We've been asked to bid for a regional hospital authority that wants a self-driving UV-C robot to disinfect rooms and corridors after cleaning, with nobody inside. Plan on 300 a year. It must pass crowded wards, so keep it within 450 x 620 mm and 1,700 mm high with everything that sticks out, under 60 kg, and able to turn on the spot within a 750 mm circle. They want at least 160 W of germicidal lamps shining all round, with lamps directly facing everything between 0.6 and 1.2 m high. The lamps must be a standard type from more than one supplier, and ward technicians must be able to change them without tools.

It should travel at 0.7 m/s, climb 5 degree ramps, picking up speed at 0.5 m/s² as it goes, and cross 8 mm door sills. It must stay upright at a 10 degree tilt in any direction. It runs on a 37 V battery, like their floor machines, for 2.5 hours; reckon with 280 W while it drives with the lamps lit. It charges itself at a dock we'll design to suit, or by a plug. Use is indoors, from -15 to 45 °C, and the outside gets its own UV-C and daily wiping. The tender insists that the lamps go out if a person appears on any side, and that an emergency stop kills the lamps and halts the robot within 0.4 m. One person must be able to roll a dead one away.

We have our own sheet-metal, machining, welding and assembly shops. Outside we can get castings, mouldings, extrusions, forgings, printed parts, springs, rubber, coatings, circuit boards and the usual catalogue parts.

# The design

**What the wards ask of the drive**

I reckon with 52 kg, or 510 N; as drawn the robot weighs more, as told at the end. On a 5 degree ramp, gaining 0.5 m/s each second, it needs 52 x (0.86 + 0.5) = 71 N, plus about 15 N of rolling resistance. Two driven wheels of 140 mm share this: 43 N x 0.07 m = 3.0 N m each.

The other load case is a person pushing the head. With the casters swung outwards, the robot tips sideways at about 510 x 164 / 1,430 = 58 N. Pushed from the rear it takes 510 x 246 / 1,430 = 88 N, as its centre of mass lies some 24 mm behind the wheel axis. I size the tower's joints for 60 N from the side and 88 N from front or rear.

**Wheels in the middle, so that it turns in its own length**

With driven wheels at the rear, 200 mm behind the middle, the front corners would swing on a radius of √(180² + 470²) = 503 mm. That is a circle of 1,006 mm, and it fails the brief. With the driven wheels in the middle of a 360 x 540 mm body the circle is 2 x √(180² + 270²) = 649 mm. Four swivel casters hold the corners.

Six wheels on a rigid frame would lose their drive at the foot of a ramp. With all casters turned outwards, a 5 degree kink leaves the middle wheels 222 / 2 x 0.087 = 9.7 mm off the floor. So the driven wheels are sprung, with 15 mm of travel down and 10 mm up.

**Hub motors on sprung carriers**

A geared motor of this power is around 130 mm long, and two in line don't fit in the 219 mm between the tyres. I buy hub motors: 4 N m rated against the 3.0 needed, and 109 rpm, which gives 0.8 m/s. Each runs on two 6003 bearings, which the wheel's 130 N hardly loads.

Each axle is clamped in a milled 6061 carrier that slides on two hardened 12 mm rods. The tyre's middle lies 49 mm outside the rods. In plain bushes 57 mm long, at a friction of 0.2, this overhang would cost 2 x 0.2 x 49 / 57, a third of the wheel's load. Sealed ball bushings of that length avoid it.

Two springs per wheel, 72 mm free and 48 mm fitted, give 2 x 24 x 2.07 = 99 N. With the weight of wheel and carrier each tyre presses with about 130 N, so at a grip of 0.6 the pair can pull 156 N. Stiffer springs would pull harder, but they would take load from the casters, which keep the tower upright.

At an 8 mm sill a 64 mm caster needs 0.88 of its load as push. The worst case is reversing, when the rear pair meets the sill with an estimated 170 N and asks 150 N. That is 5.2 N m a wheel, within the 10 N m peak that the drivers allow.

**A heavy floor and a light shell**

The base plate is 5 mm S235, laser cut and tapped. It is the datum for all six wheels, takes the threads directly and keeps the weight low. A 2 mm steel trough is welded under it and holds the rods' lower ends; a screwed-down bridge holds the upper ones.

For the shell I weigh moulded plastic against sheet steel. At 300 a year large moulds are hard to justify, and UV-C attacks plastics. So the panels are 1.2 mm DC01, laser cut, bent and powder coated. This asks for straight folds and flanges that can take clinch nuts.

The navigation lidar looks out through a slot 49 mm high, which cuts 245 mm deep into both sides. Its back wall is a 90 degree vee, and the edges of the 270 degree scan pass about 2 mm in front of it. As the slot weakens the sides, four uprights and pillars carry the electronics shelf and the top frame.

**Six tubes round one profile**

Standard T8 tubes with G13 caps come from many makers. Five of 30 W give 150 W, which is too little; six give 180 W. Five of the longer 36 W tubes would also do, but they add about 305 mm and bring the robot to 1,835 mm. So it is six of 30 W, on a circle of 87 mm radius.

A tower of folded sheet would need a frame and six separate reflectors. One 6063 extrusion does both: six hollow ribs stiffen it, and the bare channels between them throw the light outwards. At 281 m a year a die of our own is reasonable. The holders stand 896 mm apart for tubes of 894.6 mm. Between 20 and -15 °C the column shrinks by 0.7 mm, so the tubes stay free.

A push of 88 N on the head puts 85 N m on the column's foot. The most loaded of its six M5 screws takes at most 2 x 85,000 / (6 x 91) = 311 N. The deck alone is too thin for this, so a 2 mm channel with 40 mm flanges lies under it.

The cap is moulded ASA, because the antennas must work through it, and paint keeps the UV-C off. A turret over the ceiling camera screws down on it by hand.

**Lamps out, wheels stopped**

There is a stop button at the front and one at the rear; with the rear one alone, a person in front would have to reach past 540 mm of body. Each has two contacts in separate channels, in series with the other button's. One channel drops the motor relay and the lamp relay. The other drops the inverter and the brake relays, which short the motors' phases. Either channel alone takes the drive off the wheels and puts out the lamps.

Four person-detecting cameras stand under the cap in two opposite pairs, and each pair sees all round. Presence radar would be tripped by the robot's own travel. A free-wheel switch under the nose opens the motor phases, so that a dead robot rolls.

**Power and cables**

The battery holds 37 x 20.8 = 770 Wh, which at 280 W lasts 2.75 hours. It charges through two strips at the rear or a socket, on the battery's side of the main switch, so a flat robot can charge too. A diode keeps the strips dead from within.

Motor leads hang in a slack bow for the suspension's travel. Lamp leads pass through PTFE conduits into the column and run down inside it, out of the light.

**Building it and reaching it later**

Rods, carriers, motors, springs and bridge go into the welded frame first, then casters, drivers, shelf and battery. The shell is lowered over them and screwed from below, and the top frame follows. The tower is built and wired on the bench, set on two pins, held by six screws and plugged in through two rear openings.

To change a tube, unscrew the turret, lift the cap, give the tube a quarter turn and draw it out. The battery leaves by the rear once the panel, the dock block and two screws are off.

**Against the brief**

- Size: met, within 450 x 620 x 1,700 mm. It is 360 mm wide, or 392 mm over casters swung outwards, 578 mm long over the stop buttons and 1,530 mm high. The feet will bring it to 450 mm wide.
- Mass: under 60 kg isn't shown. Some 26 kg of steel parts, 8 kg of aluminium and 21 kg of the rest make 55 kg, before screws, cables, brakes, feet, beacon and a larger battery. Plates and column must get lighter, and the sums on 52 kg be redone.
- Turning circle: met, at 649 mm of 750, or 2 x √(225² + 270²) = 703 mm with the feet.
- Lamps: 180 W of the 160 asked, met. The tubes stand from 490 mm up to the cap's rim at 1,375 mm, beyond 0.6 and 1.2 m, met. Open over some 150 degrees each and 60 degrees apart, they shine all round, met. Standard type and change without tools, met.
- Speed: met, at 0.8 m/s against 0.7. Ramp: met, with 3.0 of 4 N m, or 3.5 at 60 kg.
- Sill of 8 mm: to be tested. In reverse from a standstill the front casters' rolling resistance adds 15 x 80 / 510 = 2 N, while that of the driven wheels costs torque and not grip; 152 N of 156 N is a very thin margin. So the software takes sills only forwards, where the rear pair carries 142 N and asks 125 N, and with a run: from a standstill against the sill the driven wheels need a grip of √(70² - 62²) / 62 = 0.52 out of the 0.6 I assume, and the casters' drag comes on top. At 60 kg the rear pair would ask 160 N, beyond the grip, so weight must go or the casters grow.
- Tilt: to be tested. With the centre of mass an estimated 315 mm high and the casters turned inwards, the rigid limit is 21 degrees, and the springs take some of that.
- 37 V: met. The 280 W and 2.5 hours: to be tested, above all in the cold. A pack that has lost over 9% to cold or age falls short, so a larger one is to be worked out.
- -15 to 45 °C: to be tested, as cold weakens both lamps and battery. The dose at -15 °C and a battery heater for charging below 0 °C are still to be designed.
- UV-C and wiping: the panels are coated; the ageing of the coat, lamp holders, grommets and rubber plugs is to be tested.
- Charging by dock and plug: provided, to be tested with the dock.
- Lamps out for a person: to be tested in real rooms.
- Stop within 0.4 m: missed on a 5 degree ramp, where the robot slows down but creeps on. On the level it is to be tested; I estimate 0.25 m, but it depends on the motors' resistance. Lamps out: met, as either channel cuts their supply.
- Rolling a dead robot: about 15 N by estimate, with the free-wheel switch thrown and, when they are fitted, the wheel brakes released by hand; to be tested.

There are weak spots, and I accept only the last. There is no holding brake, so with the stop pressed or the power off it creeps at perhaps 0.2 m/s on a 5 degree ramp, and mustn't be left there. Each driven wheel needs a spring-applied brake with a hand release. If it grips after 0.1 s, at 0.89 m/s and with 0.32 m left, it takes at least 60 x (0.86 + 0.89² / 0.64) x 0.07 / 2 = 4.4 N m to stop within 0.4 m downhill; it costs weight, room and current, and with only 5.5 mm and 8.5 mm free beside the hub its place is still to be found. A sideways push of about 125 x 284 / 1,430 = 25 N on the cap already lifts two casters; that is the price of a slim base. With the casters inwards, 43 N topples it sideways and 510 x 154 / 1,430 = 55 N backwards. Fixed feet at the four corners, clear of sills and ramps, must widen the stance to the 450 mm allowed; the push they hold, and the tower's joints under it, are to be worked out and tested. A beacon that shows all round while the lamps burn is missed too. To be worked out are a place above the beds that neither tower nor turret shades, clear of the ceiling camera and of the cap that lifts off, and a feed that is live whenever the lamps are. Lidar, depth camera and motor drivers can be reached only with tower, top frame and shell off.

Still open, and not yet in the model below:
- No release without them: wheel brakes, feet, beacon, a larger battery with a heater, a mass under 60 kg.

design.py (build123d, millimetres) builds the pieces and their assembly, and ends with product, the parts list, where each made piece names the folder of its shop programs. Its other words: bodies: what moves as one, the first standing still; joins: how the copies of a body hold; joints: a tree, each at 0 in the pose drawn; stops: copies that meet at the end of a range; rolls: how it runs on the floor; springs: their two ends; cables: drawn only; order: each copy with the way it comes from, and how far; show: about six seconds of the product at work; along: threaded on before the wire is fixed; yearly: how many are made in a year; spec: the ratings, loads, sizes and flows of such a product; turn: leaves its place by turning; drives: what moves each axis. Part 1 of 3:

FILE: design.py
"""Autonomous UV-C disinfection robot: a sheet-steel base on two sprung hub motors and four casters, under a tower of six tubes.
The front looks to -y, the wheel axis is x, and the origin lies on the floor between the drive wheels."""
import math

from build123d import *


# ---- Body
WIDTH, LENGTH = 360, 540
SKIN = 1.2  # sheet of all white panels
SKIRT_Z, NOSE_Z, SLOT_Z, SHELL_Z, TIER_Z, DECK_Z = 96, 196, 245, 338, 340, 466
NOSE_R, NOSE_LEG, CHAMFER = 18, 22, 20
SLOT_BACK, VEE_TIP = -25, -171
FLANGE = 22  # inward flanges of shell and tier
CORNER_GAP = 0.15  # between the tier's flaps, welded and dressed
SIDE, END = WIDTH / 2, LENGTH / 2
INNER = SIDE - SKIN
VEE_FLAT = INNER - (SLOT_BACK - VEE_TIP)
TAB, TAB_PLAY, PLATE_TAB = 12, 0.15, 4  # welded pieces stand in each other's slots: a tab's length, its play each way, and its reach into the base plate
TOWER_Y = 20
PLUG, PLUG_Y = (17.5, 12), (-142, TOWER_Y, 200)
WELL_X, WELL_D, WELL_WALL = 169.6, 16, 1
WELL_H = DECK_Z - (WELL_X - SIDE + CHAMFER) - SKIN * math.sqrt(2) - TIER_Z - SKIN
TIER_SCREWS = [(s * WELL_X, y) for s in (-1, 1) for y in PLUG_Y]
TIER_PINS, TIER_PIN = [(WELL_X, 110), (-WELL_X, 110)], (5, 12)
WINDOW, WINDOW_Z = (80, 30), 126
PANE_T, PANE_LAP = 2, 6
PORT = (17, 8)
SCREEN, SCREEN_Y, SCREEN_T = (184, 106), -170, 14
SCREEN_RIM, GASKET_FREE, GASKET_T = 8, 3, 2
SCREEN_SCREWS = [(x, y) for x in (-75, 75) for y in (-40, 40)]
SCREEN_STUDS = [(x, y) for x in (-116, 116) for y in (-36, 36)]
DISPLAY_SCREWS = [(x, y) for x in (-45, 45) for y in (-30, 30)]
BEAM, BEAM_T = (314, 200, 40), 2
RAIL_LENGTH, RAIL_LEG, RAIL_T = 290, 20, 1.5
SHELL_SCREWS = [(x, y) for x in (-168, 168) for y in (-125, 125)]

# ---- Rear wall; places are (x, z)
HATCH, HATCH_Z, HATCH_HOLE = (188, 80), 273, (164, 66)
REAR_SCREWS = [(x, z) for x in (-170, 170) for z in (117, 217, 317)]
HATCH_SCREWS = [(x, HATCH_Z + z) for x in (-88, 88) for z in (-34, 34)]
COVER, COVER_HOLE, COVERS = (140, 80), (116, 66), [(-92, 393), (92, 393)]
COVER_SCREWS = [(x, z) for x in (-64, 64) for z in (-34, 34)]
INLET, INLET_PITCH, INLET_COUNT = (50, 4), 9, 12
VENT_Z, VENT_D, VENT_PITCH, VENT_COUNT = 250, 3, 5, (32, 3)
REAR_WINDOW, REAR_WINDOW_Z = (60, 38), 176
CUP_AT, CUP_D, CUP_DEPTH, CUP_WALL = (75, 165), 58, 24, 2.5
CUP_STUDS = [(0, -38), (0, 38)]
SWITCH_BODY, SWITCH_PLAY, SWITCH_POCKET = (40, 36, 20), 0.3, 4.5  # the main switch lies in a pocket behind its cup
JACK_AT, BUTTON_AT, STOP_AT = (-75, 168), (-109, 168), (0, 393)
BUTTON_D, STOP_D = 19, 22  # IEC 60947-5-1 panel hole for the stop button
TAB_WIDTH, TAB_Z = 114, 55
STRIP, STRIP_T, STRIP_SINK, STRIP_Z, STRIP_SCREWS = (84, 11), 6, 2, (101, 121), (-18, 18)  # the strips stand 2 proud of the panel
SONAR_X, SONAR_Z, SONAR_D, SONAR_SCREWS = (-14, 14), 74, 16, (-30, 30)
DOCK_Y, DOCK_BLOCK, DOCK_Z, DOCK_SCREWS = 256, (104, 12, 74), 58, (-43, 43)
RECEIVER_Z, RECEIVER_SCREWS, MAST_T, MAST_W, MAST_Z = 172, (-14, 14), 4, 40, 182
STRIP_POCKET, DOCK_RECESS = (STRIP[0] + 0.8, STRIP[1] + 0.8), (9, 4)
TERMINALS = [(x, z) for z in STRIP_Z for x in STRIP_SCREWS]
DOCK_HOLES = {3.6: [(x, RECEIVER_Z) for x in RECEIVER_SCREWS], 4.6: TERMINALS, 6.1: [(x, SONAR_Z) for x in DOCK_SCREWS],
              8: [(x, SONAR_Z) for x in SONAR_SCREWS] + [(0, RECEIVER_Z)], SONAR_D + 1: [(x, SONAR_Z) for x in SONAR_X]}

# ---- Chassis
PLATE, PLATE_T = (354, 532), 5
MOTOR_SOCKETS, SOCKET_D = [(-22, -70), (22, -70)], 16
PLATE_Z = SKIRT_Z + PLATE_T
BRACKET_T = 2
BOX_Z, BOX_X, BOX_Y = 31, 165, 88
BOX_TABS, BOX_HAND, BOX_HAND_Y = (-38, 38), (90, 60), -44
DOCK_HALF, DOCK_TAB_Y = TAB_WIDTH / 2 + BRACKET_T, -30
PLATE_LEG, PLATE_PLAY, PLATE_EAR, EAR_SCREW = 24, 1, 18, (150, 101)  # the wheel plates stand clear of the box, and hang by two ears
EAR_SCREWS = [(s * EAR_SCREW[0], t * EAR_SCREW[1]) for s in (-1, 1) for t in (-1, 1)]
WHEEL_D, TYRE_W, WHEEL_X = 140, 45, 132
WHEEL_WAY, MUDGUARD = (TYRE_W + 9, WHEEL_D + 8), (50, 58)
AXLE_Z = WHEEL_D / 2  # under load, with all six wheels on the floor; unloaded, the drive wheels hang lower by the droop
AXLE_D, AXLE_FLAT, AXLE_END = 16, 7, 60
RIM_D, MAGNET_D, AIR_GAP_D, STACK = 116, 110, 100, 24
MOTOR_BEARING, MOTOR_BEARING_Z = (17, 35, 10), (-21, 9)  # 6003
CASTER_X, CASTER_Y, TRAIL, CASTER_D, CASTER_W, CROWN_D, FORK_W = 142, 200, 22, 64, 24, 60, 42
CASTER_PLATE, CASTER_HOLES = (66, 84, 2.5), [(x, y) for x in (-26, 26) for y in (-32, 32)]
CASTERS = [(x, y) for y in (-CASTER_Y, CASTER_Y) for x in (-CASTER_X, CASTER_X)]
CASTER_SCREWS = [(x + u, y + v) for x, y in CASTERS for u, v in CASTER_HOLES]

# ---- Suspension
DROOP, BUMP, GUIDE_X, GUIDE_Y = 15, 10, 83, 40
GUIDES = [(x, y) for x in (-GUIDE_X, GUIDE_X) for y in (-GUIDE_Y, GUIDE_Y)]
ROD_D, ROD_THREAD, ROD_DRILL = 12, 13, 17
PILOT_HOLE, PILOT_D, PILOTS = 9, 8.95, (1.7, 2.5)  # the rod's two ends in the box's floor and in the bridge
STEM_D, STEM_LENGTH, STEM_FLATS = 8, 32, (6, 6)  # its nut starts while the spring is still free
ROD_Z = BOX_Z + BRACKET_T
CARRIER, CARRIER_R, CARRIER_Z = (42, 108, 52), 4, 64
CARRIER_THREAD, CARRIER_DRILL = 16, 20
CLAMP, CLAMP_SCREWS = (42, 46, 8), [(x, y) for x in (-10, 10) for y in (-14, 14)]
BUSH_SEAT, BUSH_LENGTH, BUSH_FLANGE, BUSH_SCREWS = 21, 57, (42, 27, 6), [(-16, 0), (16, 0)]  # LMH12LUU ball bushing
BUSH_COUNTERBORE, BUSH_THREAD, BUSH_DRILL = (7.5, 4.1), 12, 15
SLEEVE_D, SLEEVE_BORE = 25, 11.5
SLEEVE_LENGTH = CARRIER_Z - DROOP - ROD_Z
BUFFER_D, BUFFER_LENGTH = 25, 50
CARRIER_TOP = CARRIER_Z + CARRIER[2]
BRIDGE_Z = CARRIER_TOP + BUMP + BUFFER_LENGTH
ROD_LENGTH = BRIDGE_Z - ROD_Z
BRIDGE_T, BRIDGE_WALL, BRIDGE_TIP, BRIDGE_WIDTH = 3, 57, 100, 108
BRIDGE_SCREWS = [(x, y) for x in (-41, 41) for y in (-40, 40)]
SPRING_WIRE, SPRING_D, SPRING_COILS, SPRING_FREE = 2, 20, 13.5, 72  # 2.07 N/mm, 50 N as fitted: the drive wheels carry 130 N each, and the casters stay down at the rated torque
SEAT_D, SEAT_T, SEAT_RELIEF, SEAT_SPIGOT, SEAT_PLAY = 26, 3, 0.5, 5, 0.2
FLANGE_Z = CARRIER_TOP + BUSH_FLANGE[2]
SPRING_Z, SPRING_TOP = FLANGE_Z + SEAT_T, BRIDGE_Z - SEAT_T
SPRING_LENGTH = SPRING_TOP - SPRING_Z

# ---- Frame and what it carries
TRAY_T = 1.5
PILLAR_LENGTH = 100
SHELF_Z = SHELL_Z - PILLAR_LENGTH
UPRIGHT, UPRIGHT_NUT = (40, 26), 15
PILLARS = [(-75, -82), (75, -82), (-141, 205), (141, 205)]
UPRIGHT_TURNS = (180, 180, 90, -90)
SHELF_X, SHELF_FRONT, SHELF_REAR, SHELF_CORNER, SHELF_LIP = 155, -96, 221, 58, 12
BATTERY, BATTERY_Y, PAD_T, STRAP_WIDTH, STRAP_FOOT = (200, 155, 120), 137, 3.5, 50, 124
PAD_FREE, FOAM_T = 5, 3
STRAP_STUDS = [(x, y) for x in (-115, 115) for y in (-13, 13)]
TRAY_HOOKS, TRAY_SCREWS, HOOK = [(-112, -35), (112, -35)], [(-110, 113), (110, 113)], (7, 2)  # shoulder screws in front, plain ones behind
TRAY_REAR = BATTERY[1] / 2 + 0.5 + 2 * TRAY_T
PACK_FUSE_AT, PACK_FUSE_HOLES = (-45, 50), [(-27, 0), (27, 0)]
PACK_PLUGS, PACK_PLUG_Z = {"plus": -58, "gauge": -90, "minus": 20}, 102
LIDAR_Y, LIDAR_D, LIDAR_COLLAR = -207, 46, 58
LIDAR_Z, LIDAR_STAND, LIDAR_FOOT = 150, 70, 22
LIDAR_SCREWS = [(x, y) for x in (-20, 20) for y in (-20, 20)]
STAND_SCREWS = [(x, y) for x in (-22, 22) for y in (-48, 48)]
DEPTH_SCREWS, STAND_GROMMET_D = (-22, 22), 22
EAR = 3  # mounting ears of the bought units
DRIVERS, DRIVER_HOLES = [(-76, -170), (76, -170)], [(0, -54), (0, 54)]
BRAKE_RELAYS = [(-132, -125), (132, -125)]
RELEASE_AT, RELEASE_HOLES, ROCKER = (78, -248), [(-22, 0), (22, 0)], (22, 14)  # the free-wheel switch, under the nose
SPEAKER_AT, SPEAKER_HOLES = (0, -120), [(x, y) for x in (-21, 21) for y in (-21, 21)]
GYRO_HOLES = [(-19, 0), (19, 0)]
STANDOFF, POST, POST_FLATS = 10, 8, 6
COMPUTER_AT, COMPUTER = (-50, 30), 170
COMPUTER_HOLES = [(COMPUTER / 2 - x, y - COMPUTER / 2) for x, y in ((6.35, 10.16), (163.83, 33.02), (6.35, 165.1), (163.83, 165.1))]  # mini-ITX holes C, F, H and J
CONTROLLER_AT, CONTROLLER, BOARD_T = (-58, 168), (140, 90), 1.6
CONTROLLER_HOLES = [(x, y) for x in (-65, 65) for y in (-40, 40)]
SOCKETS = {"serial": (-50, -37), "can": (-34, -37), "battery": (-16, -37), "gyro": (4, -37), "fan": (22, -37), "remote": (35, -37), "supply": (50, -37),
           "button": (-50, 37), "sonar": (-33, 37), "dock": (-18, 37), "presence": (1, 37), "stop": (23, 37), "rails": (45, 37),
           "drives": (63, -12), "lamps": (63, 8)}
CONVERTER_AT, CONVERTER_HOLES = (100, 0), [(0, -43), (0, 43)]
FUSES_AT, FUSES_HOLES = (78, 154), [(-45, 0), (45, 0)]
BRANCHES_AT, BRANCHES_HOLES = (70, 203), [(-47, 0), (47, 0)]
BRANCHES = {name: 10 * k - 35 for k, name in enumerate(("strips", "motor bus", "lamp bus", "controller", "computer", "display", "router", "lidar"))}
RELAYS, DIODE_AT, RELAY_HOLES = [(60, 95), (95, 95)], (130, 95), [(0, -22), (0, 22)]
BALLASTS, BALLAST_HOLES = [(x, 130) for x in (28, 70, 112)], [(0, -94), (0, 94)]
INVERTER_AT, INVERTER_HOLES = (65, -30), [(x, y) for x in (-82, 82) for y in (-30, 30)]
ROUTER_AT, ROUTER_HOLES = (-112, 143), [(0, -47), (0, 47)]
COUPLING_AT, COUPLING_HOLES = (-68, 222), [(-35, 0), (35, 0)]
FAN_AT, FAN_HOLES = (-105, 15), [(x, y) for x in (-35.75, 35.75) for y in (-35.75, 35.75)]  # 80 mm fan
FAN_T, GUARD_T = 25, 1.6
PORT_HOLES = [(-14, -241), (14, -241)]
EARTH_STUDS, BEAM_STUD = [(146, 40), (-124, 238)], (-140, 60)
WAYS, WAY_D = [(-30, 50), (-45, 130)], 40  # power, signals
SHELF_WAY, SHELF_WAY_Y = (108, 24), -76

# ---- Tower and head
LAMPS, LAMP_R = 6, 87
LAMP_ANGLES = [270 + k * 360 / LAMPS for k in range(LAMPS)]
TUBE_D, TUBE_LENGTH, PIN_D, PIN_PITCH, PIN_LENGTH = 26, 894.6, 2.35, 12.7, 7  # T8 30 W with G13 caps, IEC 60061
HOLDER_GAP, HOLDER_W, HOLDER_H, HOLDER_FRONT, HOLDER_BACK = 896, 20, 20, 8.5, 12  # the gap leaves the tube 0.5 of play when the column is cold and short
PEG_R, HOLDER_THREAD = LAMP_R - 8, 11
RIB_W, RIB_R, CHANNEL_R = 45, 97, 62
COLUMN_WALL, SCREW_PORT_R, COLUMN_THREAD = 2.4, RIB_R - 6, 16
GROMMET_D, GROMMET_Z = 10, 12
CONDUIT_D, CONDUIT_WALL, CONDUIT_LENGTH, HOLDER_ENTRY = 6.35, 1, 21, 3  # the conduit sticks in the lead entry in the holder's back
ENTRY_R = LAMP_R - HOLDER_BACK + HOLDER_ENTRY
DISC_T, FOOT_D, DUCT_D = 3, 200, 104
COLUMN_Z, COLUMN_LENGTH = DECK_Z + DISC_T, HOLDER_GAP + 2 * HOLDER_H
TOP_Z = COLUMN_Z + COLUMN_LENGTH
CAP_Z, CAP_D, CAP_H, CAP_R = 1375, 246, 105, 28
CAP_DRAFT = 1
CAP_T, TOP_D = 2.5, 237  # a hand on the cap bears on the top plate after 1.5 mm
TURRET_D, TURRET_H = 62, 50
NECK_D, NECK_PITCH, NECK_H, NECK_BORE = 48, 1.5, 10, 20  # the turret screws on to the neck and clamps the cap
TURRET_BORE, TURRET_TOP, APERTURE, LENS_D = 46.4, 5, 34, 44
SPIDER_T, SPIDER_SCREW_R, SPIDER_LEG = 1.5, 108, 24
CAMERA_SCREWS, NECK_SCREWS = [(-12, -12), (12, 12)], [(-12, 12), (12, -12)]
EYE_R, EYE_ANGLES, EYE_HOLES = 107, (60, 240, 300, 120), [(0, -23), (0, 23)]  # the person cameras stand over four ribs, in two opposite pairs
EYE_CASE, EYE_D, EYE_DOME = (20, 36, 26), 14, 2.5  # only the glass of their lenses stands under the cap's rim
ANTENNAS, SMA_D, HEAD_STUD = [(-72, 0), (72, 0)], 6.35, (0, 42)
CAP_TOP = CAP_Z + CAP_H

CLEAR = {3: 3.4, 4: 4.5, 5: 5.5, 6: 6.6}
PITCH = {3: 0.5, 4: 0.7, 5: 0.8, 6: 1, 8: 1.25}
WASHER = {5: (5.3, 10, 1), 6: (6.4, 12, 1.6), 8: (8.4, 16, 1.6)}  # ISO 7089: bore, outside, thickness
CLINCH = {3: (4.2, 6.3, 1.5), 4: (5.4, 7.9, 2), 5: (6.4, 8.7, 2), 6: (8.7, 11, 4)}  # hole, body, height
UP = (Align.CENTER, Align.CENTER, Align.MIN)
DOWN = (Align.CENTER, Align.CENTER, Align.MAX)


def ring(radius, count, start=0.0):
    return [(radius * math.cos(math.radians(start + k * 360 / count)), radius * math.sin(math.radians(start + k * 360 / count))) for k in range(count)]


def about(centres, holes):
    """A pattern of holes, repeated about each centre."""
    return [(x + u, y + v) for x, y in centres for u, v in holes]


def bent(points, t, r=None):
    """The section of a bent sheet: one face follows the points, the metal lies to their left, and every bend has the inside radius r."""
    points, r = [Vector(*p) for p in points], r or t
    ways = [(b - a).normalized() for a, b in zip(points, points[1:])]
    left = [Vector(-w.Y, w.X) for w in ways]
    edges = [Edge.make_line(points[i], points[i] + left[i] * t) for i in (0, -1)]
    for off in (0, t):
        last = points[0] + left[0] * off
        for k, corner in enumerate(points[1:-1]):
            turn = math.atan2(ways[k].cross(ways[k + 1]).Z, ways[k].dot(ways[k + 1]))
            back = (r + t if turn > 0 else r) * math.tan(abs(turn) / 2)
            start, end = corner - ways[k] * back + left[k] * off, corner + ways[k + 1] * back + left[k + 1] * off
            edges += [Edge.make_line(last, start), Edge.make_tangent_arc(start, ways[k], end)]
            last = end
        edges.append(Edge.make_line(last, points[-1] + left[-1] * off))
    return Face(Wire.combine(edges)[0])


def turned(*points):
    """The half section of a round piece, from points (radius, z)."""
    return Face(Wire.make_polygon([(r, 0, z) for r, z in points]))


def tapped(d, thread, drill):
    """The half section of a blind tapped hole that rises from z = 0."""
    core = (d - PITCH[d]) / 2
    return turned((0, 0), (d / 2, 0), (d / 2, thread), (core, thread), (core, drill), (0, drill + 0.6 * core))


COLUMN_SCREWS = ring(SCREW_PORT_R, LAMPS)
HOLDER_SCREWS = ring(LAMP_R, LAMPS, LAMP_ANGLES[0])
HOLDER_PEGS = ring(PEG_R, LAMPS, LAMP_ANGLES[0])
SPIDER_SCREWS = ring(SPIDER_SCREW_R, 3, 90)
EYES, EYE_SCREWS = ([tuple(Vector(EYE_R + u, v).rotate(Axis.Z, a))[:2] for a in EYE_ANGLES for u, v in holes] for holes in ([(0, 0)], EYE_HOLES))
SHELF_NUTS = about([CONVERTER_AT], CONVERTER_HOLES) + about([FUSES_AT], FUSES_HOLES) + about([BRANCHES_AT], BRANCHES_HOLES) + about([*RELAYS, DIODE_AT], RELAY_HOLES)
SHELF_POSTS = about([COMPUTER_AT], COMPUTER_HOLES) + about([CONTROLLER_AT], CONTROLLER_HOLES)
FRAME_UNITS = (about(BALLASTS, BALLAST_HOLES) + about([INVERTER_AT], INVERTER_HOLES) + about([ROUTER_AT], ROUTER_HOLES)
               + about([COUPLING_AT], COUPLING_HOLES) + PORT_HOLES)
FRAME_NUTS = FRAME_UNITS + about([FAN_AT], FAN_HOLES)
PLATE_UNITS = about(DRIVERS, DRIVER_HOLES) + about(BRAKE_RELAYS, RELAY_HOLES) + about([RELEASE_AT], RELEASE_HOLES)
PLATE_TAPS = {5: CASTER_SCREWS + BRIDGE_SCREWS + about([(0, BATTERY_Y)], TRAY_HOOKS + TRAY_SCREWS),
              4: PLATE_UNITS + EAR_SCREWS, 3: about([SPEAKER_AT], SPEAKER_HOLES)}
UPRIGHT_PLACES = [Pos(x, y) * Rot(0, 0, a) for (x, y), a in zip(PILLARS, UPRIGHT_TURNS)]
TOP_FRAME_T = TIER_Z - SHELL_Z


# ================================================================ Welded frame

def make_base_plate():
    """The datum of all six wheels. What is welded to it stands with its tabs against the outer flanks of a pair of slots."""
    slot, inset = TAB + 2 * TAB_PLAY, PLATE_T / 2 - TAB_PLAY
    with BuildPart() as part:
        with BuildSketch() as plan:
            Rectangle(*PLATE)
            fillet(plan.vertices().group_by(Axis.Y)[0], NOSE_R - 2)
            fillet(plan.vertices().group_by(Axis.Y)[-1], 3)
            with Locations((-WHEEL_X, 0), (WHEEL_X, 0)):
                RectangleRounded(*WHEEL_WAY, 4, mode=Mode.SUBTRACT)
                Rectangle(slot, WHEEL_WAY[1] + 2 * (BRACKET_T + TAB_PLAY), mode=Mode.SUBTRACT)  # mudguard
            with Locations((-GUIDE_X - 5, 0), (GUIDE_X + 5, 0)):
                RectangleRounded(CARRIER[0] + 16, CARRIER[1] + 6, 4, mode=Mode.SUBTRACT)
            with Locations([(x, s * (BOX_Y - inset)) for x in BOX_TABS for s in (-1, 1)]):
                Rectangle(slot, PLATE_T, mode=Mode.SUBTRACT)
            for places, half in ((UPRIGHT_PLACES, UPRIGHT[0] / 2), ([(0, DOCK_Y + DOCK_TAB_Y)], DOCK_HALF)):
                with Locations(places), GridLocations(2 * (half - inset), 0, 2, 1):
                    Rectangle(PLATE_T, slot, mode=Mode.SUBTRACT)
            with Locations((0, END)):  # dock block and its leads
                Rectangle(DOCK_BLOCK[0] + 2, 2 * (END - DOCK_Y), mode=Mode.SUBTRACT)
                RectangleRounded(52, 90, 4, mode=Mode.SUBTRACT)
            with Locations(SPEAKER_AT, *about([SPEAKER_AT], ring(13, 6))):
                Circle(4, mode=Mode.SUBTRACT)
            with Locations(RELEASE_AT):
                RectangleRounded(ROCKER[0] + 3, ROCKER[1] + 3, 2.5, mode=Mode.SUBTRACT)
            with Locations((0, BATTERY_Y + 8)):  # lightening
                RectangleRounded(170, 100, 10, mode=Mode.SUBTRACT)
        extrude(amount=PLATE_T)
        for d, places in (*PLATE_TAPS.items(), (CLEAR[6], SHELL_SCREWS), (CLEAR[5], about([(0, LIDAR_Y)], STAND_SCREWS) + GYRO_HOLES), (SOCKET_D + 0.4, MOTOR_SOCKETS)):
            with Locations(places):
                Hole(d / 2)
    return part.part


def make_drive_box():
    """The black trough under the base plate; the guide rods stand on its floor."""
    high, half = SKIRT_Z - BOX_Z, BOX_X - 2 * BRACKET_T
    with BuildPart() as part:
        extrude(Plane.YZ * bent([(-BOX_Y, high), (-BOX_Y, 0), (BOX_Y, 0), (BOX_Y, high)], BRACKET_T), half, both=True)
        with Locations([(x, s * (BOX_Y - BRACKET_T / 2), high) for x in BOX_TABS for s in (-1, 1)]):
            Box(TAB, BRACKET_T, PLATE_TAB, align=UP)
        with BuildSketch():  # from below the motor is unplugged, its clamp is undone, and it drops out
            with Locations((-half, 0), (half, 0)):
                RectangleRounded(2 * (half - WHEEL_X) + WHEEL_WAY[0], WHEEL_WAY[1], 4)
                RectangleRounded(2 * (half - AXLE_END + 3), CLAMP[1] + 4, 4)
            with Locations((0, BOX_HAND_Y)):
                RectangleRounded(*BOX_HAND, 12)
        extrude(amount=BRACKET_T, mode=Mode.SUBTRACT)
        with Locations(GUIDES):
            Hole(PILOT_HOLE / 2)
    return part.part


def make_mudguard():
    """Spans the tyre inside the body, and keeps what it throws off the electrics."""
    (wide, high), half = MUDGUARD, WHEEL_WAY[1] / 2
    with BuildPart() as part:
        extrude(Plane.YZ * bent([(-half, 0), (-half, high), (half, high), (half, 0)], BRACKET_T), wide / 2, both=True)
        with GridLocations(0, 2 * half + BRACKET_T, 1, 2):
            Box(TAB, BRACKET_T, PLATE_TAB, align=DOWN)
    return part.part


def make_wheel_plate():
    """Closes the drive box outside the wheel; its ears are screwed up to the base plate, so no fit lies across its bends."""
    t, high = BRACKET_T, SKIRT_Z - BOX_Z
    half = BOX_Y + PLATE_PLAY + t
    with BuildPart() as part:
        extrude(bent([(-PLATE_LEG, -half), (0, -half), (0, half), (-PLATE_LEG, half)], t), high - 3 * t, dir=(0, 0, 1))
        ear = extrude(Plane.YZ.offset(-PLATE_LEG) * bent([(half + PLATE_EAR, high), (half - t, high), (half - t, 0)], t), PLATE_LEG - 3 * t, dir=(1, 0, 0))
        mirror(ear, Plane.XZ)
        with Locations([(x - BOX_X, y) for x, y in EAR_SCREWS if x > 0]):
            Hole(CLEAR[5] / 2)
    return part.part


def make_dock_bracket():
    """Backs the charging block under the rear edge."""
    half, high, reach = DOCK_HALF, SKIRT_Z - TAB_Z - 1, 70
    with BuildPart() as part:
        extrude(bent([(half, -reach), (half, 0), (-half, 0), (-half, -reach)], BRACKET_T), high, dir=(0, 0, -1))
        with BuildSketch(Plane.YZ):
            Polygon((-14, -high), (-reach, -6), (-reach, -high), align=None)
        extrude(amount=half, both=True, mode=Mode.SUBTRACT)
        with Locations((0, DOCK_TAB_Y)), GridLocations(2 * half - BRACKET_T, 0, 2, 1):
            Box(BRACKET_T, TAB, PLATE_TAB, align=UP)
        with Locations(Plane.XZ):
            for places, d in ((SONAR_X, SONAR_D + 1), (SONAR_SCREWS, CLINCH[3][0]), (DOCK_SCREWS, CLINCH[4][0])):
                with Locations([(x, SONAR_Z - SKIRT_Z) for x in places]):
                    Hole(d / 2)
    return part.part


def make_upright():
    """A channel with a head flange for one pillar; its origin lies under the pillar."""
    (wide, deep), t, high, web = UPRIGHT, BRACKET_T, SHELF_Z - TRAY_T - PLATE_Z, -UPRIGHT_NUT
    with BuildPart() as part:
        extrude(bent([(-wide / 2, web + deep), (-wide / 2, web), (wide / 2, web), (wide / 2, web + deep)], t), high - 3 * t, dir=(0, 0, 1))
        extrude(Plane.YZ * bent([(web + deep + 2, high), (web, high), (web, 0)], t), wide / 2 - 2.5 * t, both=True)
        with GridLocations(wide - t, 0, 2, 1):
            Box(t, TAB, PLATE_TAB, align=DOWN)
        Hole(CLINCH[6][0] / 2)
    return part.part


# ================================================================ Suspension and wheels

def make_guide_rod():
    """Ground and chromed shafting; z = 0 is its lower shoulder. The flats hold it while its screw and its nut are tightened."""
    r, pilot, stem, (lower, upper), top, tip = ROD_D / 2, PILOT_D / 2, STEM_D / 2, PILOTS, ROD_LENGTH, ROD_LENGTH + STEM_LENGTH
    lead_in = pilot - stem
    with BuildPart() as part:
        revolve(turned((0, -lower), (pilot - 0.3, -lower), (pilot, 0.3 - lower), (pilot, 0), (r - 0.3, 0), (r, 0.3), (r, top - 0.5), (r - 0.5, top), (pilot, top),
                       (pilot, top + upper - lead_in), (stem, top + upper), (stem, tip - 1), (stem - 1, tip), (0, tip)))
        revolve(Pos(0, 0, -lower) * tapped(6, ROD_THREAD, ROD_DRILL), mode=Mode.SUBTRACT)
        with Locations((0, 0, tip)), GridLocations(0, STEM_FLATS[0] + STEM_D, 1, 2):
            Box(STEM_D, STEM_D, STEM_FLATS[1], align=DOWN, mode=Mode.SUBTRACT)
    return part.part


def make_guide_bush():
    """Long ball bushing, sealed and greased, with a counterbored flange."""
    long, wide, thick = BUSH_FLANGE
    with BuildPart() as part:
        with BuildSketch():
            Circle(long / 2)
            Rectangle(long, wide, mode=Mode.INTERSECT)
        extrude(amount=thick)
        Cylinder(BUSH_SEAT / 2 - 0.01, BUSH_LENGTH - thick, align=DOWN)
        Hole(ROD_D / 2 + 0.02)
        chamfer(part.edges().filter_by(GeomType.CIRCLE).group_by(Axis.Z)[0], 0.5)
        with Locations((0, 0, thick)), Locations(BUSH_SCREWS):
            CounterBoreHole(CLEAR[4] / 2, BUSH_COUNTERBORE[0] / 2, BUSH_COUNTERBORE[1])
    return part.part


def make_wheel_carrier():
    """Holds the motor's axle in a round seat, between two ball bushings."""
    with BuildPart() as part:
        with BuildSketch():
            RectangleRounded(*CARRIER[:2], CARRIER_R)
        extrude(amount=CARRIER[2])
        with Locations((0, -GUIDE_Y), (0, GUIDE_Y)):
            Hole(BUSH_SEAT / 2)
        chamfer(part.faces().sort_by(Axis.Z)[-1].edges(), 0.5)
        with BuildSketch(Plane.YZ):
            with Locations((0, AXLE_Z - CARRIER_Z - AXLE_D / 2)):
                SlotCenterToCenter(AXLE_D, AXLE_D, rotation=90)
        extrude(amount=CARRIER[0], both=True, mode=Mode.SUBTRACT)
        for x, y in CLAMP_SCREWS:
            revolve(Pos(x, y) * tapped(6, CARRIER_THREAD, CARRIER_DRILL), Axis((x, y, 0), (0, 0, 1)), mode=Mode.SUBTRACT)
        for x, y in about([(0, -GUIDE_Y), (0, GUIDE_Y)], BUSH_SCREWS):
            revolve(Pos(x, y, CARRIER[2]) * Rot(180, 0, 0) * tapped(4, BUSH_THREAD, BUSH_DRILL), Axis((x, y, 0), (0, 0, 1)), mode=Mode.SUBTRACT)
    return part.part


def make_axle_clamp():
    """Bears on the axle's flat, 1 mm clear of the carrier; with its screws at 3.5 N m it holds 46 N m."""
    with BuildPart() as part:
        with BuildSketch():
            RectangleRounded(*CLAMP[:2], 4)
        extrude(amount=CLAMP[2])
        with Locations(CLAMP_SCREWS):
            Hole(CLEAR[6] / 2)
    return part.part


def make_spring_bridge():
    """Takes the four springs, and through the rods the blow on the droop stops."""
    high = BRIDGE_Z - PLATE_Z
    right = [(BRIDGE_WALL, 0), (BRIDGE_WALL, high), (BRIDGE_TIP, high)]
    with BuildPart() as part:
        extrude(Plane.XZ * bent([(-x, z) for x, z in right[::-1]] + right, BRIDGE_T), BRIDGE_WIDTH / 2, both=True)
        for places, d in ((GUIDES, PILOT_HOLE), ([(-GUIDE_X, 0), (GUIDE_X, 0)], CLEAR[6]), (BRIDGE_SCREWS, CLEAR[6]), (GYRO_HOLES, 3)):
            with Locations(places):
                Hole(d / 2)
    return part.part


def make_spring():
    with BuildPart() as part:
        Cylinder(SPRING_D / 2, SPRING_LENGTH, align=UP)
        Hole(SPRING_D / 2 - SPRING_WIRE)
    return part.part


def make_spring_seat():
    """Centres a spring's end on the rod. Its rim bears on the bushing's flange, clear of the seal, or on the bridge."""
    bore, spigot, top = ROD_D / 2 + SEAT_PLAY, SPRING_D / 2 - SPRING_WIRE - SEAT_PLAY, SEAT_T + SEAT_SPIGOT
    with BuildPart() as part:
        revolve(turned((bore, SEAT_RELIEF), (BUSH_SEAT / 2, SEAT_RELIEF), (BUSH_SEAT / 2, 0), (SEAT_D / 2, 0), (SEAT_D / 2, SEAT_T),
                       (spigot, SEAT_T), (spigot, top - 0.5), (spigot - 0.5, top), (bore, top)))
    return part.part


def make_droop_sleeve():
    """Rubber stop under the carrier, pushed tight on the rod."""
    with BuildPart() as part:
        Cylinder(SLEEVE_D / 2, SLEEVE_LENGTH, align=UP)
        Hole(SLEEVE_BORE / 2)
    return part.part


def make_buffer():
    with BuildPart() as part:
        Cylinder(BUFFER_D / 2, BUFFER_LENGTH, align=DOWN)
        Hole(3, 11)
    return part.part


# The hub motor lies about z, with z = 0 in the middle of the tyre and the axle toward -z
def make_motor_axle():
    end, shoulder = AXLE_END - WHEEL_X, GUIDE_X + CARRIER[0] / 2 - WHEEL_X
    seat, (inboard, outboard) = MOTOR_BEARING[0] / 2, MOTOR_BEARING_Z
    with BuildPart() as part:
        revolve(turned((4, end), (AXLE_D / 2, end), (AXLE_D / 2, shoulder), (10, shoulder), (10, inboard), (seat, inboard), (seat, inboard + 10), (10, inboard + 10),
                       (10, outboard), (seat, outboard), (seat, outboard + 10), (0, outboard + 10), (0, end + 2), (4, end + 2)))
        with Locations((AXLE_FLAT, 0, end)):
            Box(4, AXLE_D, shoulder - end, align=(Align.MIN, Align.CENTER, Align.MIN), mode=Mode.SUBTRACT)
    return part.part


def make_motor_stator():
    outer = AIR_GAP_D / 2 - 0.5
    with BuildPart() as part:
        with BuildSketch():
            Circle(31)
            with PolarLocations(39, 27):
                Rectangle(17, 3.6)
            with PolarLocations(outer - 1.5, 27):
                Rectangle(2.5, 9)
            Circle(26, mode=Mode.SUBTRACT)
        extrude(amount=STACK / 2, both=True)
        Cylinder(27, 8)
        Hole(10)
    return part.part


def make_motor_winding():
    with BuildPart() as part:
        with PolarLocations(39, 27):
            Box(13, 7, STACK + 6)
        with Locations((0, 0, STACK / 2 + 1)):
            Cylinder(36, 2, align=UP)
        Hole(32)
        with PolarLocations(39, 27):
            Box(17, 3.6, STACK, mode=Mode.SUBTRACT)
    return part.part


def make_motor_encoder():
    with BuildPart() as part:
        Cylinder(24, 1.6, align=DOWN)
        Hole(10)
        with PolarLocations(18, 3):
            Box(5, 5, 3.5, align=DOWN)
    return part.part


def make_motor_magnets():
    with BuildPart() as part:
        with BuildSketch():
            Circle(MAGNET_D / 2)
            Circle(AIR_GAP_D / 2, mode=Mode.SUBTRACT)
            with PolarLocations(AIR_GAP_D / 2, 30):
                Rectangle(5, 1, mode=Mode.SUBTRACT)
        extrude(amount=STACK / 2 + 1, both=True)
    return part.part


def make_motor_rotor():
    face, seat, z = TYRE_W / 2, MOTOR_BEARING[1] / 2, MOTOR_BEARING_Z[1]
    with BuildPart() as part:
        revolve(turned((0, face), (48, face), (50, face - 2), (RIM_D / 2 - 3, face - 2), (RIM_D / 2 - 2, face), (RIM_D / 2, face), (RIM_D / 2, -19), (MAGNET_D / 2, -19),
                       (MAGNET_D / 2, 18), (21, 18), (21, z), (seat, z), (seat, z + 10), (15, z + 10), (15, z + 11), (0, z + 11)))
    return part.part


def make_motor_cover():
    face, seat, z = -TYRE_W / 2, MOTOR_BEARING[1] / 2, MOTOR_BEARING_Z[0]
    with BuildPart() as part:
        revolve(turned((10.5, face), (RIM_D / 2, face), (RIM_D / 2, -19), (21, -19), (21, z + 10), (seat, z + 10), (seat, z), (15, z), (15, z - 0.5), (10.5, z - 0.5)))
        with Locations((0, 0, face)), PolarLocations(RIM_D / 2 - 4, 6):
            Cylinder(3, 1.5, align=DOWN)
    return part.part


def make_bearing_inner():
    with BuildPart() as part:
        Cylinder(11.4, MOTOR_BEARING[2], align=UP)
        Hole(MOTOR_BEARING[0] / 2)
    return part.part


def make_bearing_outer():
    with BuildPart() as part:
        Cylinder(MOTOR_BEARING[1] / 2, MOTOR_BEARING[2], align=UP)
        Hole(11.45)
    return part.part


def make_tyre():
    with BuildPart() as part:
        Cylinder(WHEEL_D / 2, TYRE_W)
        fillet(part.edges().filter_by(GeomType.CIRCLE), 7)
        Hole(RIM_D / 2)
    return part.part


# The caster hangs from z = 0 on its swivel axis and trails toward +y
def make_caster_plate():
    with BuildPart() as part:
        with BuildSketch():
            RectangleRounded(*CASTER_PLATE[:2], 6)
        extrude(amount=-CASTER_PLATE[2])
        Cylinder(CROWN_D / 2 - 3, 7, align=DOWN)  # ball race
        Cylinder(6, 11, align=DOWN)  # king pin
        with Locations((0, 0, -10.6)):
            Cylinder(11, 3, align=DOWN)
        with Locations(CASTER_HOLES):
            Hole(CLEAR[6] / 2)
    return part.part


def make_caster_fork():
    axle, top, t, tail = CASTER_D / 2 - SKIRT_Z, -7, 3.5, TRAIL + 24
    with BuildPart() as part:
        for wall, mode in ((0, Mode.ADD), (t, Mode.SUBTRACT)):
            with BuildSketch(Plane.XY.offset(top - wall)):
                Circle(CROWN_D / 2 - wall)
                Rectangle(FORK_W - 2 * wall, tail + wall, align=(Align.CENTER, Align.MIN))
            extrude(amount=axle - 10, mode=mode)
        with BuildSketch(Plane.YZ) as side:
            Polygon((-CROWN_D, top), (-CROWN_D, top - 16), (-CROWN_D / 2, top - 16), (-12, top - 32), (TRAIL - 14, axle - 8), (tail, axle - 8), (tail, top), align=None)
            fillet(side.vertices().group_by(Axis.Y)[0], 8)
        extrude(amount=CROWN_D, both=True, mode=Mode.INTERSECT)
        Hole(6.05)
        with Locations(Plane.YZ), Locations((TRAIL, axle)):
            Cylinder(4, FORK_W)
            for s, align in ((1, UP), (-1, DOWN)):
                with Locations((0, 0, s * (CASTER_W / 2 + 0.3))):
                    Cylinder(5.5, (FORK_W - CASTER_W) / 2 + 1.5, align=align)  # spacers and riveted heads
    return part.part


def make_caster_wheel():
    with BuildPart() as part:
        Cylinder(CASTER_D / 2, CASTER_W)
        fillet(part.edges().filter_by(GeomType.CIRCLE), 8)
        for s in (-1, 1):
            revolve(turned((10, s * CASTER_W / 2), (12, s * (CASTER_W / 2 - 3)), (20, s * (CASTER_W / 2 - 3)), (22, s * CASTER_W / 2)), mode=Mode.SUBTRACT)
        Hole(4.05)
    return part.part


# ================================================================ Trays and brackets

def make_battery_tray():
    """Slides in from the rear with battery, strap and fuses, until its forks lie under two shoulder screws; two screws hold its tails."""
    half, lip, edge = TRAY_REAR, 16, BATTERY[0] / 2 - 4
    front, tail, (fuse_x, fuse_z) = TRAY_HOOKS[0][1] - 8, TRAY_SCREWS[0][1] + 8, PACK_FUSE_AT
    with BuildPart() as part:
        extrude(Plane.YZ * bent([(-half, lip), (-half, 0), (half, 0), (half, lip)], TRAY_T), edge, both=True)
        with BuildSketch():
            with Locations((0, front)):
                RectangleRounded(2 * STRAP_FOOT, tail - front, 3, align=(Align.CENTER, Align.MIN))
            with Locations((0, half - 8)):
                RectangleRounded(2 * (edge + 3), tail, 1.4, align=(Align.CENTER, Align.MIN), mode=Mode.SUBTRACT)
            with Locations([(x, y - 5) for x, y in TRAY_HOOKS]):
                SlotCenterToCenter(12, HOOK[0] + 1, rotation=90, mode=Mode.SUBTRACT)
        extrude(amount=TRAY_T)
        with BuildSketch(Plane.XZ.offset(-half)):
            with Locations((fuse_x, lip - 4)):
                RectangleRounded(74, fuse_z + 20 - lip, 3, align=(Align.CENTER, Align.MIN))
            with Locations(about([PACK_FUSE_AT], PACK_FUSE_HOLES)):
                Circle(2, mode=Mode.SUBTRACT)
        extrude(amount=TRAY_T)
        for places, d in ((STRAP_STUDS, 5), (TRAY_SCREWS, CLEAR[5])):
            with Locations(places):
                Hole(d / 2)
    return part.part


def make_battery_strap():
    wall, high = BATTERY[0] / 2 + 1.5, BATTERY[2] + PAD_T
    right = [(wall, high), (wall, 0), (STRAP_FOOT, 0)]
    with BuildPart() as part:
        extrude(Plane.XZ * bent([(-x, z) for x, z in right[::-1]] + right, TRAY_T), STRAP_WIDTH / 2, both=True)
        with Locations(STRAP_STUDS):
            Hole(3)
    return part.part


def make_battery_pad():
    """Foam, drawn at its free thickness; the strap squeezes it by 30%."""
    with BuildPart() as part:
        with BuildSketch():
            RectangleRounded(BATTERY[0] - 20, STRAP_WIDTH - 6, 3)
        extrude(amount=PAD_FREE)
    return part.part


def make_lidar_stand():
    """Carries the lidar on top and the depth camera on its front leg."""
    wall, high, t = LIDAR_STAND / 2 - BRACKET_T, LIDAR_Z - PLATE_Z - BRACKET_T, BRACKET_T
    rear = [(wall, high), (wall, 0), (wall + t + LIDAR_FOOT, 0)]
    with BuildPart() as part:
        extrude(Plane.YZ * bent([(-y, z) for y, z in rear[::-1]] + rear, t), LIDAR_STAND / 2, both=True)
        for places, d in ((LIDAR_SCREWS, CLEAR[3]), (STAND_SCREWS, CLINCH[4][0])):
            with Locations(places):
                Hole(d / 2)
        for y, d in ((-wall, CLEAR[3]), (wall, 12)):  # screws in front, the driver's way behind
            with Locations(Plane.XZ.offset(-y)):
                with Locations([(x, WINDOW_Z - PLATE_Z) for x in DEPTH_SCREWS]):
                    Hole(d / 2, 2 * t)
                with Locations((0, WINDOW_Z - PLATE_Z)):
                    Hole(STAND_GROMMET_D / 2, 2 * t)
    return part.part


def make_shelf():
    t, x, kink = TRAY_T, SHELF_X, SHELF_FRONT + SHELF_CORNER
    with BuildPart() as part:
        with BuildSketch():
            flat = x - 2 * t - 2
            Polygon((SHELF_CORNER - flat, SHELF_FRONT), (flat - SHELF_CORNER, SHELF_FRONT), (flat, kink), (flat, SHELF_REAR), (-flat, SHELF_REAR), (-flat, kink), align=None)
            with Locations((0, SHELF_WAY_Y)):  # leads to the nose
                SlotOverall(*SHELF_WAY, mode=Mode.SUBTRACT)
        extrude(amount=t)
        extrude(Plane.XZ.offset(-kink) * bent([(-x, SHELF_LIP), (-x, 0), (x, 0), (x, SHELF_LIP)], t), PILLARS[-1][1] - 20 - kink, dir=(0, 1, 0))
        for places, d in ((PILLARS, 7), (SHELF_NUTS, CLINCH[4][0]), (SHELF_POSTS, CLINCH[3][0])):
            with Locations(places):
                Hole(d / 2)
    return part.part


def make_top_frame():
    """Lies between shell and tier; its black edge is the seam. The lands round the tier's screws are left bare of paint, here and on tier and shell."""
    with BuildPart() as part:
        with BuildSketch():
            RectangleRounded(WIDTH - 2, LENGTH - 2, 2)
            for x in range(-32, 33, 8):  # grille under the fan
                with Locations((FAN_AT[0] + x, FAN_AT[1])):
                    SlotOverall(round(2 * math.sqrt(38 ** 2 - x ** 2)), 5.5, rotation=90, mode=Mode.SUBTRACT)
        extrude(amount=TOP_FRAME_T)
        for places, d in ((WAYS, WAY_D), (PILLARS, 7), (TIER_SCREWS, CLEAR[6]), (TIER_PINS, TIER_PIN[0]), (FRAME_NUTS, CLINCH[4][0]), (EARTH_STUDS, 4)):
            with Locations(places):
                Hole(d / 2)
    return part.part


def make_dock_block():
    """Insulates the charging strips; its mast holds the dock receiver behind the rear window. The origin lies on the floor's level, in its front face."""
    wide, thick, high = DOCK_BLOCK
    with BuildPart() as part:
        with BuildSketch(Plane.XZ) as outline:
            with Locations((0, DOCK_Z)):
                Rectangle(wide, high, align=(Align.CENTER, Align.MIN))
                Rectangle(MAST_W, MAST_Z - DOCK_Z, align=(Align.CENTER, Align.MIN))
            fillet(outline.vertices(), 5)
        extrude(amount=-thick)
        with Locations((0, MAST_T, DOCK_Z + high)):
            Box(wide, thick, MAST_Z, align=(Align.CENTER, Align.MIN, Align.MIN), mode=Mode.SUBTRACT)
        with BuildSketch(Plane.XZ.offset(-thick)):
            with Locations([(0, z) for z in STRIP_Z]):
                SlotOverall(*STRIP_POCKET)
        extrude(amount=STRIP_SINK, mode=Mode.SUBTRACT)
        with Locations(Plane(origin=(0, thick, 0), x_dir=(-1, 0, 0), z_dir=(0, 1, 0))):
            with Locations([(x, SONAR_Z) for x in DOCK_SCREWS]):
                Hole(DOCK_RECESS[0] / 2, DOCK_RECESS[1])
            for d, places in DOCK_HOLES.items():
                with Locations(places):
                    Hole(d / 2)
    return part.part


def make_charging_strip():
    with BuildPart() as part:
        with BuildSketch():
            SlotOverall(*STRIP)
        extrude(amount=STRIP_T)
        with Locations([(x, 0) for x in STRIP_SCREWS]):
            Hole(1.5)
    return part.part


# ================================================================ Lower shell: z = 0 is its lower edge

def make_left_side():
    high, nose = SHELL_Z - SKIRT_Z, NOSE_Z - SKIRT_Z
    with BuildPart() as part:
        with BuildSketch(Plane.YZ.offset(-SIDE)):
            top, roof = high - 3 * SKIN, SLOT_Z - SKIRT_Z
            Polygon((NOSE_LEG - END, 0), (END - 10, 0), (END - 10, top), (-END, top), (-END, roof), (SLOT_BACK, roof), (SLOT_BACK, nose), (NOSE_LEG - END, nose), align=None)
        extrude(amount=SKIN)
        extrude(Plane.XZ.offset(END - SKIN) * bent([(FLANGE - SIDE, high), (-SIDE, high), (-SIDE, high - 10)], SKIN), LENGTH - 5 * SKIN, dir=(0, 1, 0))
        extrude(bent([(FLANGE - SIDE, END - SKIN), (-SIDE, END - SKIN), (-SIDE, END - 20)], SKIN), top, dir=(0, 0, 1))  # takes the rear panel
        with Locations(Plane.XZ.offset(-END)), Locations([(x, z - SKIRT_Z) for x, z in REAR_SCREWS if x < 0]):
            Hole(CLINCH[4][0] / 2, 3 * SKIN)
        with Locations([p for p in TIER_SCREWS if p[0] < 0]):
            Hole(CLINCH[5][0] / 2)
    return part.part


def make_right_side():
    with BuildPart() as part:
        add(mirror(make_left_side(), Plane.YZ, mode=Mode.PRIVATE))
    return part.part


def vee_tabs():
    """Places along the vee, in the middle of its thickness; its tabs are welded from behind floor and roof."""
    wing, turn = (SLOT_BACK - VEE_TIP) * math.sqrt(2), 45
    places = [Pos(s * VEE_FLAT, VEE_TIP) * Rot(0, 0, s * turn) * Pos(s * wing * k / 6, 0) for s in (-1, 1) for k in (1, 3, 5)]
    return [place * Pos(0, SKIN / 2) for place in (Pos(0, VEE_TIP), *places)]


def slot_plan(front):
    """Floor and roof of the lidar slot, from y = front back to just behind the vee."""
    land = 6
    with BuildSketch() as plan:
        Polygon((-INNER, front), (INNER, front), (INNER, SLOT_BACK + land), (INNER - 2, SLOT_BACK + land), (VEE_FLAT - 2, VEE_TIP + land),
                (2 - VEE_FLAT, VEE_TIP + land), (2 - INNER, SLOT_BACK + land), (-INNER, SLOT_BACK + land), align=None)
        with Locations(vee_tabs()):
            Rectangle(TAB + 2 * TAB_PLAY, SKIN + 2 * TAB_PLAY, mode=Mode.SUBTRACT)
    return plan.sketch


def make_brow():
    """The front wall above the slot, folded back as the slot's roof; z = 0 is the roof's underside."""
    high = SHELL_Z - SLOT_Z
    with BuildPart() as part:
        extrude(slot_plan(10 - END), SKIN, dir=(0, 0, 1))
        extrude(Plane.YZ * bent([(-END, high), (-END, 0), (20 - END, 0)], SKIN), INNER, both=True)
    return part.part


def make_nose():
    with BuildPart() as part:
        extrude(bent([(-SIDE, NOSE_LEG - END), (-SIDE, -END), (SIDE, -END), (SIDE, NOSE_LEG - END)], SKIN, NOSE_R - SKIN), NOSE_Z - SKIRT_Z, dir=(0, 0, 1))
        with BuildSketch(Plane.XZ.offset(END)):
            with Locations((0, WINDOW_Z - SKIRT_Z)):
                RectangleRounded(*WINDOW, 1)
        extrude(amount=-SKIN, mode=Mode.SUBTRACT)
    return part.part


def make_slot_floor():
    with BuildPart() as part:
        extrude(slot_plan(SKIN - END), SKIN, dir=(0, 0, 1))
        fillet(part.edges().filter_by(Axis.Z).group_by(Axis.Y)[0], NOSE_R - SKIN)
        with Locations((0, LIDAR_Y)):
            Hole(LIDAR_COLLAR / 2 + 1.5)
    return part.part

def make_vee():
    """The slot's back wall leaves the lidar 270 degrees."""
    with BuildPart() as part:
        extrude(bent([(-INNER, SLOT_BACK), (-VEE_FLAT, VEE_TIP), (VEE_FLAT, VEE_TIP), (INNER, SLOT_BACK)], SKIN), SLOT_Z - NOSE_Z, dir=(0, 0, 1))
        with Locations((0, 0, -SKIN)), Locations(vee_tabs()):
            Box(TAB, SKIN, SLOT_Z - NOSE_Z + 2 * SKIN, align=UP)
    return part.part


def make_rear_panel():
    """Comes off for battery, relays and controller; y is the height above the floor."""
    with BuildPart() as part:
        with BuildSketch():
            with Locations((0, SKIRT_Z)):
                Rectangle(WIDTH, SHELL_Z - SKIRT_Z, align=(Align.CENTER, Align.MIN))
                RectangleRounded(TAB_WIDTH, 2 * (SKIRT_Z - TAB_Z), 3)
            for z, size in ((HATCH_Z, HATCH_HOLE), (REAR_WINDOW_Z, REAR_WINDOW)):
                with Locations((0, z)):
                    RectangleRounded(*size, 2, mode=Mode.SUBTRACT)
            with Locations([(0, z) for z in STRIP_Z]):
                SlotOverall(STRIP[0] + 6, STRIP[1] + 5, mode=Mode.SUBTRACT)
        extrude(amount=SKIN)
        for places, d in ((REAR_SCREWS, CLEAR[5]), (HATCH_SCREWS, CLINCH[3][0]), ([CUP_AT], CUP_D), (about([CUP_AT], CUP_STUDS), 3), ([JACK_AT], 8.2), ([BUTTON_AT], BUTTON_D + 0.2),
                          ([(x, SONAR_Z) for x in SONAR_X], SONAR_D + 2)):
            with Locations(places):
                Hole(d / 2)
    return part.part


def make_shell_rail():
    """Spot welded inside each side; the shell stands on it."""
    with BuildPart() as part:
        extrude(Plane.XZ * bent([(INNER - RAIL_LEG, 0), (INNER, 0), (INNER, RAIL_LEG)], RAIL_T), RAIL_LENGTH / 2, both=True)
        with Locations([p for p in SHELL_SCREWS if p[0] > 0]):
            Hole(CLINCH[5][0] / 2)
    return part.part


def make_hatch():
    """Opens on the fuses and the controller; cooling air leaves through it and round the wheels."""
    with BuildPart() as part:
        with BuildSketch():
            RectangleRounded(*HATCH, 3)
            with Locations((0, VENT_Z - HATCH_Z)), GridLocations(VENT_PITCH, VENT_PITCH, *VENT_COUNT):
                Circle(VENT_D / 2, mode=Mode.SUBTRACT)
        extrude(amount=SKIN)
        with Locations([(x, z - HATCH_Z) for x, z in HATCH_SCREWS]):
            Hole(CLEAR[3] / 2)
    return part.part


def pane(size):
    with BuildPart() as part:
        with BuildSketch():
            RectangleRounded(size[0] + 2 * PANE_LAP, size[1] + 2 * PANE_LAP, 3)
        extrude(amount=PANE_T)
    return part.part


def make_nose_window():
    return pane(WINDOW)


def make_rear_window():
    return pane(REAR_WINDOW)


def make_switch_cup():
    """Sinks the main switch into the rear wall; the pocket behind its floor keeps the switch from turning."""
    back = CUP_DEPTH + CUP_WALL
    with BuildPart() as part:
        with BuildSketch():
            SlotOverall(2 * CUP_STUDS[1][1] + 12, 14, rotation=90)
        extrude(amount=CUP_WALL + 0.5)
        Cylinder(CUP_D / 2 + CUP_WALL, back, align=UP)
        with BuildSketch(Plane.XY.offset(back)):
            long, wide = (size + 2 * SWITCH_PLAY for size in SWITCH_BODY[:2])
            RectangleRounded(long + 2 * CUP_WALL, wide + 2 * CUP_WALL, CUP_WALL)
            Rectangle(long, wide, mode=Mode.SUBTRACT)
        extrude(amount=SWITCH_POCKET)
        chamfer(part.faces().sort_by(Axis.Z)[-1].inner_wires()[0].edges(), 0.5)
        Hole(CUP_D / 2, CUP_DEPTH)
        Hole(STOP_D / 2 + 0.25)
        with Locations(CUP_STUDS):
            Hole(1.8)
    return part.part


# ================================================================ Upper tier

def make_tier():
    """Deck, chamfers and walls from one blank; z = 0 is its lower edge."""
    high, t = DECK_Z - TIER_Z, SKIN
    eave, lap, slope = high - CHAMFER, SKIN * math.sqrt(0.5), CHAMFER * math.sqrt(2)
    with BuildPart() as part:
        for out, h, half in (((1, 0, 0), SIDE, END), ((-1, 0, 0), SIDE, END), ((0, 1, 0), END, SIDE), ((0, -1, 0), END, SIDE)):
            across = Plane(origin=(0, 0, 0), x_dir=out, z_dir=Vector(out).cross(Vector(0, 0, 1)))
            extrude(across * bent([(h - CHAMFER + 2, high - 2), (h - CHAMFER, high), (0, high)], t), half - CHAMFER - 2, both=True)
            extrude(across * bent([(h, eave - 4), (h, eave), (h - 2, eave + 2)], t), half - 2 * t, both=True)
            facet = Plane(origin=Vector(out) * (h - CHAMFER) + Vector(0, 0, high), x_dir=across.z_dir, z_dir=Vector(out) + Vector(0, 0, 1))
            down = -math.copysign(1, facet.y_dir.Z)
            with BuildSketch(facet):
                mitre = [(half - CHAMFER + s * math.sqrt(0.5) - lap - CORNER_GAP, down * s) for s in (1.2, slope - 1.2)]
                Polygon(*mitre, *[(-u, v) for u, v in mitre[::-1]], align=None)
            extrude(amount=t, dir=-facet.z_dir)
            if h == SIDE:
                extrude(across * bent([(h - FLANGE, 0), (h, 0), (h, eave - 1.2)], t), half - t - CORNER_GAP, both=True)
                with BuildSketch(*[Plane(origin=(out[0] * (h - CHAMFER / 2), y, high - CHAMFER / 2), x_dir=(0, 1, 0), z_dir=facet.z_dir) for y in PLUG_Y]):
                    SlotOverall(*PLUG, rotation=90)
                extrude(amount=-2 * t, mode=Mode.SUBTRACT)
            else:
                extrude(across * bent([(h, 0), (h, eave - 1.2)], t), half, both=True)
        with BuildSketch():  # screws, and a hole and a slot for the locating pins
            with Locations(TIER_SCREWS):
                Circle(CLEAR[6] / 2)
            with Locations(TIER_PINS[0]):
                Circle(TIER_PIN[0] / 2 + 0.25)
            with Locations(TIER_PINS[1]):
                SlotOverall(TIER_PIN[0] + 3, TIER_PIN[0] + 0.5)
        extrude(amount=t, mode=Mode.SUBTRACT)
        with BuildSketch(Plane.XY.offset(high)):
            with Locations((0, SCREEN_Y)):
                RectangleRounded(SCREEN[0] + 1, SCREEN[1] + 1, 2.5)
            with Locations((0, TOWER_Y)):
                Circle(DUCT_D / 2 + 2)
                with Locations(COLUMN_SCREWS + HOLDER_SCREWS):
                    Circle(3.5)
        extrude(amount=-t, mode=Mode.SUBTRACT)
        with Locations((0, -END, 0)):
            Box(PORT[0] + 1, 4 * t, PORT[1] + 0.5, align=UP, mode=Mode.SUBTRACT)
        with BuildSketch(Plane.XZ.offset(END)):  # front stop button
            with Locations((STOP_AT[0], STOP_AT[1] - TIER_Z)):
                Circle(STOP_D / 2 + 0.15)
        extrude(amount=-t, mode=Mode.SUBTRACT)
        with BuildSketch(Plane.XZ.offset(-END)):  # rear stop button, and the openings through which the tower is plugged in
            with Locations((0, -TIER_Z)):
                with Locations(STOP_AT):
                    Circle(STOP_D / 2 + 0.15)
                with Locations(COVERS):
                    RectangleRounded(*COVER_HOLE, 4)
                    with Locations(COVER_SCREWS):
                        Circle(CLINCH[3][0] / 2)
        extrude(amount=t, mode=Mode.SUBTRACT)
    return part.part


def make_screw_well():
    """Welded between the tier's flange and its chamfer; it leads screw and driver to their seat."""
    with BuildPart() as part:
        Cylinder(WELL_D / 2, WELL_H + WELL_D, align=UP)
        Hole(WELL_D / 2 - WELL_WALL)
        split(bisect_by=Plane(origin=(0, 0, WELL_H), z_dir=(1, 0, 1)), keep=Keep.BOTTOM)
    return part.part


def make_tier_cover():
    """Closes a rear opening; the fan draws the cooling air in through it, well above the floor."""
    with BuildPart() as part:
        with BuildSketch():
            RectangleRounded(*COVER, 3)
            with GridLocations(INLET_PITCH, 0, INLET_COUNT, 1):
                SlotOverall(*INLET, rotation=90, mode=Mode.SUBTRACT)
        extrude(amount=SKIN)
        with Locations(COVER_SCREWS):
            Hole(2)
    return part.part


def make_dust_filter():
    with BuildPart() as part:
        with BuildSketch():
            RectangleRounded(COVER_HOLE[0] - 3, COVER_HOLE[1] - 3, 3)
        extrude(amount=FOAM_T)
    return part.part


def make_tower_beam():
    """Spot welded under the deck; the column is screwed through it."""
    long, wide, deep = BEAM
    with BuildPart() as part:
        extrude(Plane.YZ * bent([(wide / 2, -deep), (wide / 2, 0), (-wide / 2, 0), (-wide / 2, -deep)], BEAM_T), long / 2, both=True)
        for places, d in (([(0, 0)], DUCT_D), (COLUMN_SCREWS, 6), (HOLDER_SCREWS, 5), ([BEAM_STUD], 4)):
            with Locations(places):
                Hole(d / 2)
    return part.part


def make_screen_tray():
    """Drawn up to the deck on four studs, it presses the screen into its gasket; z = 0 is the face on which the screen lies."""
    wall, high = SCREEN[0] / 2 + SCREEN_RIM + 4, SCREEN_T - SKIN
    left = [(-wall, 0), (-wall, high), (-wall - 24, high)]
    with BuildPart() as part:
        extrude(Plane.XZ * bent([(-x, z) for x, z in left[::-1]] + left, SKIN), SCREEN[1] / 2, both=True)
        with Locations((62, 0)):  # the screen's lead
            Box(14, 30, 4 * SKIN, mode=Mode.SUBTRACT)
        for places, d in ((SCREEN_SCREWS, 3.8), (DISPLAY_SCREWS, CLINCH[3][0]), (SCREEN_STUDS, 6.5)):
            with Locations(places):
                Hole(d / 2)
    return part.part


def make_screen_gasket():
    """Closed-cell foam between the screen's rim and the deck, drawn at its free thickness; it is squeezed by a third."""
    with BuildPart() as part:
        with BuildSketch():
            RectangleRounded(SCREEN[0] + 2 * SCREEN_RIM, SCREEN[1] + 2 * SCREEN_RIM, 4)
            RectangleRounded(SCREEN[0] + 2, SCREEN[1] + 2, 3, mode=Mode.SUBTRACT)
        extrude(amount=GASKET_FREE)
    return part.part
